I visited a distributor of repair parts for full-size pickups. The factory trays under the starter battery rust through, and garages want a bolt-in replacement battery tray. They would take 20,000 a year. It is a cheap part, bought on price.

**It must fit**
- Battery: BCI group 78, 23 kg, 260 x 179 mm over its bottom ledges. Ledge tops are 10.5 mm above the base; bottom edges are R2.
- Inner wing: three M8 bolts with 18 mm captive washers, in one upright plane. Two are level, 128 mm apart. The third is 36 mm past the second and 77 mm lower.
- Body bracket: one M8 bolt, 376 mm out from the wing and 30.5 mm from the first wing bolt toward the second. Its top face is 8 mm below the upper pair.
- The truck's own hold-down: a wedge block that presses on one long ledge, with an M8 bolt 10 mm outside the case. Two diagonal slots, 7 mm wide, locate the block. Their corners nearest the case are 66 mm apart, centred on the bolt, in line with the case edge.

**Targets**
- Free space: 430 mm long, 270 wide, 130 high.
- Mass: 1.8 kg at most.
- Potholes: 1,000 N down without permanent set; 400 N sideways and 400 N upward without letting go.
- The battery must not creep out of place lengthwise.
- Water and spilt acid must not pool under the battery on level ground.
- 240 hours of salt spray.
- One person changes the battery from above with one socket spanner. A rusted hold-down bolt may need 30 N m to free.

**Who makes it**
A press shop. Its line takes six dies at most, and it has nobody to spare for welding seams by hand.

The designer's answer:

## What the battery does to the tray

I measure x toward the wing, y across the tray and z downward in the truck. The wing face is x = 390.

The battery weighs 23 x 9.81 = 226 N. The brief asks for 1,000 N down and 400 N sideways and up. I design for a little more:

- Down: 5 g, about 1,100 N.
- Sideways: 2 g, about 450 N.
- Up: 450 N, taken wholly by whatever holds the ledge opposite the block.

The tray is a bridge from the bracket to the wing, 376 mm long. Take it as a flat 2 mm sheet, 240 wide, with the load spread evenly over a centred 260 mm case. The moment is 1,100 x (376/4 - 260/8) = 67,700 N mm and the section modulus is 240 x 2²/6 = 160 mm³. That gives 423 MPa, so a flat sheet needs either thickness or edges.

## Bridging from bracket to wing

| Layout | At the brief's limits | Result |
|---|---|---|
| Flat 3 mm plate on welded brackets | 390 x 240 x 3 mm of steel is 2.2 kg before brackets | Too heavy, and needs hand welding |
| Pressed floor with a separate pressed bracket to the low wing bolt | Five dies for the floor, at least two for the bracket | Seven dies; the line takes six |
| One 2 mm pressing with deep edges | 1.5 kg, five dies | Chosen |

The battery lies lengthwise. Turned across, its 260 mm would leave only 10 of the 270 mm for the tray's two edges.

The floor's level follows from the upper wing bolts. Their washers reach 9 mm from the axis and the flange bend takes 6 mm, so the floor's underside lies 15 mm below them. The bracket's face is only 8 mm below them, so the land at that end steps up 7 mm.

## Two edges, one up and one down

The far edge turns down as a wall. It grows from 8 mm at the bracket end to 88.5 mm at the wing, where it must reach the low bolt. A flange turned outward from its end takes that bolt. An upright joggle of 5.5 mm ribs the wall.

The hold-down bolt sits outside the case, so the floor must reach y = 222 there. A straight wall beyond the bolt would add some 42 x 173 mm of floor toward the wing, about 110 g. Instead the wall swings out round the bolt and comes back. Toward the wing the case overhangs it by 13 to 18 mm, which does no harm because the wall hangs below the seat.

The near edge turns up as a lip, 13 mm deep over most of its length. It stiffens that side, and its two curves close in on the case's near corners. They catch the case if it creeps lengthwise.

At the wing, two ears 29 mm deep turn up to the upper bolts, with a 15 mm web between them. Rounded reliefs of R4 part the near ear from the lip and the far ear from the wall flange.

## Gripping the ledge without loose parts

The truck's block presses one ledge. The opposite one needs a fixed grip.

- Welded clips would add 40,000 pieces a year to handle.
- A rim folded over the ledge would have to follow a curved edge and would trap the forming punch.
- Two tabs cut from the floor and bent up need no extra piece. I choose these.

Each tab is 40 mm wide, at 82.5 mm centres. Its tip leans 45 degrees over the case, meets the ledge's top corner at 10.5 mm and reaches 5 mm over it. The slope wedges the case down as the block pushes it across. A bead 16 mm wide and 0.8 mm high stiffens each knee.

At 450 N sideways each tab takes 225 N, 11.5 mm from the middle of the floor sheet. That is 2,590 N mm on 40 x 2²/6 = 26.7 mm³, or 97 MPa where the tab leaves the floor. I estimate peaks near 190 MPa at the root, still to be tested.

Two small lugs, 6.5 mm wide and set diagonally, enter the block's slots. They stand 4.7 mm above the seat and are bevelled to lead the case in. About 0.4 mm of play remains.

## A thread that one spanner can use

Tapping the 2 mm floor gives 2/1.25 = 1.6 turns of thread. A loose nut would need a second spanner under the tray. I buy an M8 flange nut and weld it beneath the floor, so the bolt pulls its flange against the sheet and the weld only resists turning and push-out. Full thread is 10 - 2 x 0.6 = 8.8 mm, or 1.1 diameters. The 22.5 mm flange stops about 1 mm short of the wall's bend.

## Letting acid out

A sump of 225 x 127 mm in the floor falls 1.5 degrees toward the wing, from about 2.5 to 8 mm deep. A 12.5 mm drain hole sits at its deep end. The case rests on the flat strips along its long sides and at the wing end.

## Steel, thickness and dies

| Piece | Material | Process |
|---|---|---|
| Tray, 1 | Structural steel S355, 2 mm, ordered in a cold-forming grade | Blank, form, pierce, lance, hook |
| Weld nut M8, 1 | Cold-heading steel C10C | Bought bare; projection welded |
| Both together | Gloss black electrocoat | Coated after welding |

I estimate 309 MPa in the near ear's bend at 1,100 N. S235 would yield there. So would 1.5 mm S355: local bending stress rises with the square of the thinning, to about 550 MPa. A 3 mm tray would weigh 1.5 x 3/2 = 2.25 kg.

At 20,000 a year, I expect five dies to pay for themselves in labour. They ask this of the shape:

- **Form:** the part is tipped so that floor, wall and lip all open toward the ram. The wall leans 5 degrees and the lip 2. The bends of end flanges, lip and wall have inside radii of 4 to 5 mm.
- **Pierce:** windows and holes follow forming, so the draw does not stretch them. The floor window, 50 x 93 mm, lies beyond the battery and saves about 70 g. Raised fields stiffen the metal round this window and the one in the wall.
- **Lance:** each tab is 23 mm long unrolled, in a 23 mm opening, so it bends without stretching. The inside radius is 3 mm.
- **Hook:** the tips stop at 45 degrees, so the tool under them can withdraw along their slope.

Bolt holes are 11 mm at the wing and 12.5 mm at the bracket, to take up the body's tolerances.

## From press to truck

1. Press the tray and brush its cut edges.
2. Set it on the welding electrode, with the locating pin through the 10 mm hole.
3. Drop the nut over the pin from the wall side and weld its four projections.
4. Plug the thread, phosphate, coat and bake.

In the truck, four M8 bolts go in first. The battery slides under the tabs and drops behind the lugs. The block and its bolt follow.

## Against the brief

| Target | Verdict |
|---|---|
| 430 x 270 x 130 mm | Met: 390 x 244 x 117.5 |
| 1.8 kg | Met: 1.5 kg |
| Battery, block and bolt positions | Met at nominal sizes: wing bolts 128, 36 and 77 mm apart; bracket bolt 376 mm out and 30.5 along, its face 8 below; hold-down bolt 222 - 212 = 10 mm outside the case; lugs 66 mm apart, 6.5 wide in 7 mm slots. Case tolerances are open; try a real case before tooling |
| 1,000 N down | To be tested; estimate 281 MPa against a yield of 355 |
| 400 N sideways, 400 N up | To be tested; away from the tabs it rests on the block's clamping, whose force must be worked out from the bolt's torque |
| No lengthwise creep | Not shown: work out the clamp friction, then test; if the case slips, add end stops |
| No pool on level ground | Met: 1.5 degrees of fall to the drain |
| 240 hours of salt spray | To be tested |
| One person, one spanner | Met at the hold-down: one bolt into a fixed nut; the cable terminals may need another socket, an open point until the buyer gives their size |
| 30 N m on the nut | To be tested; with four weld nuggets assumed 3.5 mm across, 38 mm² x 10 mm x 200 MPa = 76 N m |
| Six dies, no hand-welded seams | Met: five dies |
| Cheap | Not costed; steel, dies, nut, welding and coating must be priced before release |

These weak spots stay open:

- The near ear has a factor of only 355/309 = 1.15 at 5 g, and fatigue needs a shaker test. Work out its life first, and widen the ear if that falls short.
- Lengthwise, clamp friction holds the battery, and the lip catches it only after some millimetres. Unless the friction proves enough or the buyer allows that travel, the floor needs a stop at each end of the case.
- The hooks suit one ledge height. A ledge 1 mm taller holds the case 1 mm further from the tabs, more than the play at the lugs. The battery makers' tolerance must settle the tabs' place and reach.
- Parked leaning to either side, or more than 1.5 degrees down at the bracket end, the sump keeps a puddle. The brief names only level ground; ask the buyer whether slopes count.
- The wall's inside corner may thin or wrinkle, which die try-out must settle.

design.py (build123d, millimetres) builds the pieces and their assembly, and ends with product, the parts list, where each made piece names the folder of its shop programs. Its other words: bodies: what moves as one, the first standing still; joins: how the copies of a body hold; order: each copy with the way it comes from, and how far; stands: false if it is held, hung or bolted down; mounted: what a wall, door or bench holds; part_of: the larger machine; carries: the load of its use; yearly: how many are made in a year; spec: the ratings, loads, sizes and flows of such a product; tools: tool points with their payload.

FILE: design.py
"""Bolt-in battery tray, lying upside down: in the vehicle the battery stands on the -z face."""
from functools import cache
from math import cos, pi, radians, sin, tan

from build123d import *


# Sheet. The origin is at the tray's left end, on the lip's outer face and the floor's upper face.
T = 2
LENGTH = 390
BEND_R = 6  # outside of both end flanges
EDGE_R = 2  # corners of the cut edge
SPARE, FORM_BACK, FORM_LOW, FORM_HIGH = 10, 310, -160, 105  # how far the drawn form runs on past the rim

# Lip along the near edge: corners (x, y, radius) in plan, and (x, z, radius) of its cut edge
LIP_Y, LIP_Z, LIP_LEFT_Z, LIP_END = 33, -13, -19, 378
LIP_R, LIP_DRAFT = 6.5, 2
LIP = [(-SPARE, LIP_Y), (44, LIP_Y, 10), (103, 0, 50), (257, 0, 50), (310, LIP_Y, 155), (LENGTH, LIP_Y)]
LIP_EDGE = [(0, LIP_LEFT_Z, EDGE_R), (32, LIP_LEFT_Z, 10), (42, LIP_Z, 5), (LIP_END - 1, LIP_Z), (LIP_END, LIP_Z + 1.5)]

# Wall along the far edge: it swings round the nut, and an upright joggle ribs it
WALL_Y, BAY_Y, JOGGLE, WALL_LEAN, WALL_R, WALL_H = 197, 239, 5.5, 5, 5, 88.5
WALL = [(-SPARE, 168), (121, BAY_Y, 45), (173, BAY_Y, 25), (217, WALL_Y - JOGGLE, 25),
        (278, WALL_Y - JOGGLE, 12), (286, WALL_Y, 12), (LENGTH, WALL_Y)]
WALL_EDGE = [(0, 8, EDGE_R), (112, 30, 200), (178, 38.5, 60), (209, 49, 100), (LENGTH - 3, WALL_H)]
WALL_HOLE, WALL_HOLE_AT = (11.5, 8.5, 4), (243.5, 30)  # an oval

# Sump in the floor: it falls toward the drain hole
SUMP_AT, SUMP, SUMP_SLOPE, SUMP_BLEND = (162.5, 117.5), (225, 127, 25), 32, 7
SUMP_DEPTH, SUMP_FALL = 5.5, 1.5  # depth at the middle, fall in degrees

# Bolting land at the left, and the step at its near edge
LAND_AT, LAND_SIDES = (43, 131), [(0, 45), (58, 25)]  # its inner corner; each side's turn in plan and slope
LAND_DEPTH, LAND_CORNER, LAND_BLEND, LAND_ROOT = 7, 10, 7, 3.5
STEP_Y, STEP_RUN, STEP_DEPTH, STEP_R = 44.5, 4, 11, 5

# Raised field and notched window in the floor
FIELD_X, FIELD_Y, FIELD_W, FIELD_CORNER = 305, 114, 108, 16
FIELD_H, FIELD_SLOPE, FIELD_BLEND = 4, 36, 7
WINDOW_AT, WINDOW = (347, FIELD_Y), [(25, 38, 8), (15.5, 42.5, 1), (13.5, 46.5, 4.5)]  # its middle; a quarter of its corners

# Raised field and window in the wall: corners (x, height, radius)
WALL_FIELD = [(LENGTH + SPARE, 19.5), (LENGTH + SPARE, 80), (321, 63, 23.5), (321, 19.5, 23.5)]
WALL_FIELD_H, WALL_FIELD_SLOPE = 3.5, 28
WALL_WINDOW = [(376, 31.5, 8), (373, 66, 7), (330.5, 54, 11.5), (330.5, 31.5, 11.5)]

# End flanges: both lie in one plane and bolt to the inner wing
EAR_Y, EAR_DEPTH, EAR_W, EAR_ROOT, EAR_R, EAR_BLEND = 40, 29, 18, 27, 4, 10
RELIEF_X, RELIEF_Y, RELIEF_Z, RELIEF_R = 383, 189, 14.5, 4
NOTCH_R = 2 * T  # between lip and near ear, rounded against cracks
WEB_DEPTH = 15  # between the ears
FLANGE_Y, FLANGE_R = 226, 5  # free edge of the wall's flange
BOLT_D = 11  # oversize for ISO metric M8 bolts with captive washers of 18
BOLT_INSET, BOLT_Z = 10.5, -15
BOLTS = [(EAR_Y + BOLT_INSET, BOLT_Z),
         (RELIEF_Y - BOLT_INSET, BOLT_Z),  # in the far ear
         (214.5, 62)]  # in the wall's flange

# Seat for a BCI group 78 case, 260 x 179 over its bottom ledges, with edges of R2. It lies flat from the tabs' roots
# to the lugs, and lengthwise from x = 54 to 314, where the lip's two curves close in on its near corners
SEAT_Y, CASE_W = 33, 179
LEDGE_H = 10.5
ROOT_R = 1.5 * T  # inside the bends of tabs and lugs

# Retaining tabs: the hold-down block wedges the ledge under their hooks, and a bead stiffens each knee
TABS_X, TAB_PITCH, TAB_W = 171.5, 82.5, 40
TAB_HOOK = 45  # from upright; the tip reaches 5 over the ledge
SLOT_W, SLOT_NEAR, SLOT_FAR = 6.5, 10, 39.5
SLOT = [(0, SLOT_NEAR), (SLOT_W, SLOT_NEAR + 3, 8), (SLOT_W, SLOT_FAR, 3), (0, SLOT_FAR, 3)]
BEAD_W, BEAD_H, BEAD_FADE = 16, 0.8, 40  # it fades out so many degrees before the knee

# Lugs, turned down out of diamond openings, that locate the hold-down block
LUG_SPAN, LUG_TURN, LUG_W, LUG_LENGTH = 66, 45, 6.5, 8  # span: over the corners that face the case; length: unrolled
LUG_BEVEL, LUG_LEAD = 3, 4  # across and along: it leads the case in and leaves it 0.4 of play
DIAMOND_L = 11.5
DIAMOND = [(0, -LUG_LENGTH), (LUG_W - LUG_BEVEL, -LUG_LENGTH, 1), (LUG_W, LUG_LEAD - LUG_LENGTH, 1), (LUG_W, 0, 0.9),
           (LUG_W + T, 0, 0.9), (LUG_W + T, -DIAMOND_L, 1), (0, -DIAMOND_L, 1)]  # what is pierced round the lug

# Bought weld nut for the hold-down bolt: ISO metric M8 x 1.25, hexagon and flange as ISO 21670
NUT_AT, THREAD, PITCH, NUT_LEAD = (150, 222), 8, 1.25, 0.6
NUT_FLANGE_D, NUT_FLANGE_H, NUT_FLATS, NUT_H, NUT_R = 22.5, 2, 13, 10, 0.6
WELDS, WELD_D, WELD_H, WELD_CIRCLE = 4, 4.5, 1.2, 20  # its projections, melted down
NUT_HOLE_D = 10  # takes the electrode's locating pin

# Round holes in the floor (x, y, z, diameter): M8 mounting bolt, drain, between the tabs, nut
FLOOR_HOLES = [(14, 81, -LAND_DEPTH, 12.5), (252.5, 120, SUMP_DEPTH, 12.5), (TABS_X, 19.5, 0, 14), (*NUT_AT, 0, NUT_HOLE_D)]

END_PLANE = Plane.YZ.offset(LENGTH)
WALL_PLANE = Plane(Pos(0, WALL_Y) * Rot(X=90 - WALL_LEAN))
TAB_PLACES = [Pos(TABS_X + side * TAB_PITCH / 2, SEAT_Y) for side in (-1, 1)]
LUG_PLACES = {side: Location((NUT_AT[0] + side * LUG_SPAN / 2, SEAT_Y + CASE_W), -side * LUG_TURN)
              * Pos(-side * LUG_W / 2, ROOT_R + T) for side in (-1, 1)}

# Middle line (y, z) of a tab, from where its root leaves the floor. Unrolled, it is as long as its opening
MID_R, HOOK, TAB_LENGTH = ROOT_R + T / 2, radians(TAB_HOOK), SEAT_Y - SLOT_NEAR
ROOT_GAIN = MID_R * (1 - pi / 2)  # the depth that the root bend gives, less the length that it takes
KNEE = T / 2 + LEDGE_H - ROOT_R / tan(HOOK) + T / 2 * tan(HOOK / 2)
TAB_TIP = TAB_LENGTH + ROOT_GAIN - KNEE
ROOT = [(T / 4, -T / 2), (-MID_R, -T / 2)]
TAB_LINE = ROOT + [(-MID_R, -T / 2 - KNEE), (-MID_R + TAB_TIP * sin(HOOK), -T / 2 - KNEE - TAB_TIP * cos(HOOK))]


def outline(corners):
    """A polygon of corners (u, v) or (u, v, radius)."""
    with BuildSketch(mode=Mode.PRIVATE) as sketch:
        Polygon(*[c[:2] for c in corners], align=None)
        for u, v, r in (c for c in corners if len(c) == 3):
            fillet(sketch.vertices().sort_by_distance((u, v))[0], r)
    return sketch.face()


def quartered(middle, quarter):
    """The corners of a figure that is symmetric both ways about its middle."""
    half = quarter + [(-u, v, r) for u, v, r in reversed(quarter)]
    return [(middle[0] + u, middle[1] + v, r) for u, v, r in half + [(u, -v, r) for u, v, r in reversed(half)]]


def floor_punches():
    """Corners (x, y, radius) of the notched window, the slots on both sides of each tab, and the diamonds."""
    slots = [[(place.position.X + side * (TAB_W / 2 + x), *rest) for x, *rest in SLOT] for place in TAB_PLACES for side in (-1, 1)]
    diamonds = [[(*tuple((place * Pos(side * (x - LUG_W / 2), y)).position)[:2], *r) for x, y, *r in DIAMOND]
                for side, place in LUG_PLACES.items()]
    return [quartered(WINDOW_AT, WINDOW), *slots, *diamonds]


def wall_punches():
    """Corners (x, z, radius) of the wall's window and oval hole."""
    width, height, radius = WALL_HOLE
    return [WALL_WINDOW, quartered(WALL_HOLE_AT, [(width / 2, height / 2, radius)])]


def creases(part, up_to=LENGTH - 0.1):
    """The sharp edges left of x = up_to, without those on the form's left, back, bottom and top."""
    sides = {}
    for face in part.faces():
        for edge in face.edges():
            p = edge @ 0.5
            if min(p.X + SPARE, up_to - p.X, FORM_BACK - p.Y, p.Z - FORM_LOW, FORM_HIGH - p.Z) > 0.01:
                sides.setdefault(edge, []).append(face.normal_at(p))
    return ShapeList(edge for edge, normals in sides.items() if normals[0].get_angle(normals[-1]) > 1)


@cache
def form(wall_field=True):
    """The solid whose skin is the drawn sheet, and the same one thickness smaller. The wall's field is raised last."""
    with BuildPart(mode=Mode.PRIVATE) as land:
        steps = [(0, -STEP_DEPTH), (STEP_Y, -STEP_DEPTH, STEP_R), (STEP_Y + STEP_RUN, -LAND_DEPTH, STEP_R),
                 (FORM_BACK, -LAND_DEPTH), (FORM_BACK, SPARE), (0, SPARE)]
        extrude(Plane.YZ.offset(-SPARE) * outline(steps), LENGTH, (1, 0, 0))
        for turn, slope in LAND_SIDES:
            split(bisect_by=Plane(Pos(LAND_AT) * Rot(Z=turn) * Rot(Y=-slope)))
        fillet(land.edges().sort_by_distance(LAND_AT)[0], LAND_CORNER)
        fillet(creases(land).filter_by(lambda e: e.center().Z < T - LAND_DEPTH and e.center().Y > T), LAND_ROOT)

    back = [(LENGTH, FORM_BACK), (-SPARE, FORM_BACK)]
    with BuildPart(mode=Mode.PRIVATE) as body:
        # Floor, land and lip
        extrude(outline(LIP + back), -FORM_LOW, (0, 0, -1))
        draft(body.faces().filter_by(lambda f: f.normal_at().Y < -0.1), Plane.XY.offset(LIP_Z), LIP_DRAFT)
        add(land.part, mode=Mode.SUBTRACT)
        fillet(body.edges(Select.NEW).group_by(Axis.Z)[-1], LAND_BLEND)
        fillet(creases(body), LIP_R)
        # Wall
        with BuildPart() as wall:
            extrude(outline(WALL + back), FORM_HIGH, (0, 0, 1))
            draft(wall.faces().filter_by(lambda f: f.normal_at().Y < -0.1), Plane.XY, WALL_LEAN)
        fillet(creases(body), WALL_R)
        # Sump
        with BuildPart():
            with BuildSketch(Pos(SUMP_AT)):
                RectangleRounded(*SUMP)
            extrude(amount=2 * SUMP_DEPTH, taper=90 - SUMP_SLOPE)
            split(bisect_by=Plane(Pos(*SUMP_AT, SUMP_DEPTH) * Rot(Y=-SUMP_FALL)), keep=Keep.BOTTOM)
        fillet(creases(body), SUMP_BLEND)
        # Raised fields, which run out into the end flanges
        with BuildPart():
            with BuildSketch(Pos(LENGTH, FIELD_Y)):
                RectangleRounded(2 * (LENGTH - FIELD_X), FIELD_W, FIELD_CORNER)
            extrude(amount=FIELD_H, taper=90 - FIELD_SLOPE)
            if wall_field:
                extrude(WALL_PLANE * outline(WALL_FIELD), WALL_FIELD_H, taper=90 - WALL_FIELD_SLOPE)
            split(bisect_by=END_PLANE, keep=Keep.BOTTOM)
        fillet(creases(body), FIELD_BLEND)
        # Bend of the end flanges
        fillet(creases(body, LENGTH + SPARE), BEND_R)
    return body.part, offset(body.part, -T, mode=Mode.PRIVATE)


@cache
def rim():
    """The room that the sheet's cut edge bounds."""
    end, low = LENGTH + SPARE, -EAR_DEPTH - SPARE
    with BuildPart(mode=Mode.PRIVATE) as room:
        # From the front: the cut edges of wall and lip
        front = Plane.XZ.offset(-EAR_Y)
        extrude(front * outline(WALL_EDGE + [(end, WALL_H), (end, low), (0, low)]), FORM_BACK - SPARE - EAR_Y, (0, 1, 0))
        extrude(front * outline(LIP_EDGE + [(LIP_END, SPARE), (0, SPARE)]), SPARE + EAR_Y, (0, -1, 0))
        fillet(room.edges().filter_by(Axis.Z).sort_by_distance((LIP_END, EAR_Y))[0], NOTCH_R)
        # From the end: two ears and the wall's flange
        ear = [(EAR_Y, -EAR_DEPTH, EAR_R), (EAR_Y + EAR_W, -EAR_DEPTH, EAR_BLEND), (EAR_Y + EAR_ROOT, -WEB_DEPTH, EAR_BLEND)]
        far_ear = [(EAR_Y + RELIEF_Y - y, *rest) for y, *rest in reversed(ear)]
        flange = [(RELIEF_Y, RELIEF_Z), (FLANGE_Y, RELIEF_Z, FLANGE_R), (FLANGE_Y, WALL_H, FLANGE_R), (EAR_Y, WALL_H)]
        with BuildSketch(END_PLANE):
            Rectangle(2 * FORM_BACK, 2 * FORM_HIGH)
            add(outline(ear + far_ear + flange), mode=Mode.SUBTRACT)
        extrude(amount=T + 0.2, both=True, mode=Mode.SUBTRACT)
        # Relief between the two flanges
        with BuildPart(mode=Mode.SUBTRACT) as relief:
            with Locations((RELIEF_X, RELIEF_Y, RELIEF_Z)):
                Box(2 * SPARE, FORM_BACK - RELIEF_Y, RELIEF_Z + SPARE, align=(Align.MIN, Align.MIN, Align.MAX))
            fillet(relief.edges().group_by(Axis.X)[0], RELIEF_R)
    return room.part


def bent_strip(line, width):
    """A strip of the sheet along its middle line."""
    with BuildPart(mode=Mode.PRIVATE) as strip:
        with BuildLine(Plane.YZ) as middle:
            FilletPolyline(line, radius=MID_R)
        with BuildSketch(Plane((0, *line[0]), (1, 0, 0), (0, -1, 0))):
            Rectangle(width, T)
        sweep(path=middle.wire())
    return strip.part


def tongue(width, length):
    """A lanced strip of that length, turned straight down."""
    return bent_strip(ROOT + [(-MID_R, -T / 2 - length - ROOT_GAIN)], width)


def tab():
    knee = Pos(0, 0, -T / 2 - KNEE + MID_R * tan(HOOK / 2)) * Rot(X=TAB_HOOK)
    with BuildPart(mode=Mode.PRIVATE) as hook:
        add(bent_strip(TAB_LINE, TAB_W))
        for radius, mode in ((ROOT_R + T, Mode.ADD), (ROOT_R, Mode.SUBTRACT)):
            with BuildSketch(knee, mode=Mode.PRIVATE) as bead:
                with BuildLine():
                    chord = Line((BEAD_W / 2, -radius), (-BEAD_W / 2, -radius))
                    SagittaArc(chord @ 0, chord @ 1, BEAD_H)
                make_face()
            extrude(bead.sketch, TAB_TIP - MID_R * tan(HOOK / 2), -knee.z_axis.direction, mode=mode)
            revolve(bead.sketch.faces(), -knee.x_axis, TAB_HOOK + BEAD_FADE, mode=mode)
    return hook.part


def lug(side):
    with BuildPart(mode=Mode.PRIVATE) as finger:
        add(tongue(LUG_W, LUG_LENGTH))
        corner = Vector(side * LUG_W / 2, 0, finger.part.bounding_box().min.Z + LUG_LEAD)
        split(bisect_by=Plane(corner, z_dir=(-side * LUG_LEAD, 0, LUG_BEVEL)))
    return finger.part


@cache
def openings():
    """The room that the punches clear in floor and wall."""
    with BuildPart(mode=Mode.PRIVATE) as room:
        with BuildSketch():
            add([*map(outline, floor_punches())])
            for places, size in ((TAB_PLACES, (TAB_W, TAB_LENGTH)), (LUG_PLACES.values(), (LUG_W, LUG_LENGTH))):
                with Locations(*places):
                    Rectangle(*size, align=(Align.CENTER, Align.MAX))
            for x, y, _, d in FLOOR_HOLES:
                with Locations((x, y)):
                    Circle(d / 2)
        with BuildSketch(Plane.XZ.offset(-WALL_Y)):
            add([*map(outline, wall_punches())])
        extrude(amount=SPARE, both=True)
    return room.part


def make_tray():
    body, core = form()
    with BuildPart() as tray:
        # The formed sheet
        add(body)
        add(core, mode=Mode.SUBTRACT)
        add(rim(), mode=Mode.INTERSECT)
        # Windows, slots and holes
        add(openings(), mode=Mode.SUBTRACT)
        with BuildSketch(END_PLANE), Locations(BOLTS):
            Circle(BOLT_D / 2)
        extrude(amount=SPARE, both=True, mode=Mode.SUBTRACT)
        # Tabs and lugs
        add([place * tab() for place in TAB_PLACES])
        add([place * lug(side) for side, place in LUG_PLACES.items()])
    return tray.part


def make_weld_nut():
    # The origin is on the flange's underside
    with BuildPart() as nut:
        with BuildSketch():
            hexagon = RegularPolygon(NUT_FLATS / 2, 6, major_radius=False, rotation=30)
            fillet(hexagon.vertices(), 2 * NUT_R)
        extrude(amount=NUT_H)
        with BuildSketch():
            Circle(NUT_FLANGE_D / 2)
        extrude(amount=NUT_FLANGE_H)
        fillet(nut.edges().filter_by(Plane.XY).filter_by_position(Axis.Z, NUT_FLANGE_H, NUT_H), NUT_R)
        with BuildSketch(), PolarLocations(WELD_CIRCLE / 2, WELDS):
            Circle(WELD_D / 2)
        extrude(amount=WELD_H)
        # Thread, countersunk at both ends
        Hole(THREAD / 2)
        chamfer(nut.edges(Select.LAST).filter_by(GeomType.CIRCLE), NUT_LEAD)
    return nut.part


if __name__ == "__main__":
    assembly = Compound(children=[
        Location((0, 0, EAR_DEPTH)) * make_tray(),  # Tray-1
        Location((*NUT_AT, EAR_DEPTH)) * make_weld_nut(),  # Weld nut-1
    ])

product = {
    "name": "Stamped steel vehicle battery tray",
    "yearly": 20000,
    "part_of": "pickup truck",
    "pieces": {
        "Tray": {"folder": "tray", "material": "structural steel S355", "finish": "gloss black paint"},
        # Bought bare, and coated with the tray
        "Weld nut": {"bought": "hexagon flange weld nut M8", "material": "cold-heading steel C10C", "finish": "gloss black paint",
                     "threads": [{"male": False, "d": THREAD, "pitch": PITCH, "from": [0, 0, 0], "to": [0, 0, NUT_H]}]},
    },
    "bodies": {"tray": ["Tray-1", "Weld nut-1"]},
    # Projection weld; the hold-down bolt pulls the flange against the sheet
    "joins": [["Weld nut-1", "Tray-1", "weld"]],
    "order": [{"put": ["Tray-1"]}, {"put": ["Weld nut-1"], "from": [0, 0, 1], "travel": 50}],
    "stands": False,
    "mounted": ["Tray-1"],  # the vehicle holds it only at the land and the end flanges, by its own four M8 bolts
    "carries": [{"on": ["Tray-1"], "newtons": 1100, "way": [0, 0, 1]}],  # a battery of 23 kg at 5 g; +z is down in the vehicle
    "spec": {
        "size": [LENGTH, 244, WALL_H + EAR_DEPTH],
        "grams": 1500,
        "mates": [["Weld nut-1", "M8"], ["Tray-1", "BCI group 78 seat"],
                  ["Tray-1", "inner wing flanges"], ["Tray-1", "body bracket land"]],
        # The battery's ledge on each hook: at 2 g sideways, and in a rebound of 5 g
        "loads": [{"on": "Tray-1", "newtons": newtons, "way": way, "at": [place.position.X, SEAT_Y, EAR_DEPTH - T - LEDGE_H]}
                  for newtons, way in ((225, [0, -1, 0]), (320, [0, -cos(HOOK), -sin(HOOK)])) for place in TAB_PLACES],
        "swap": {"pull": [0, 0, -1], "grip": "Tray-1", "release": "four M8 bolts", "live": False, "tools": True},
    },
}
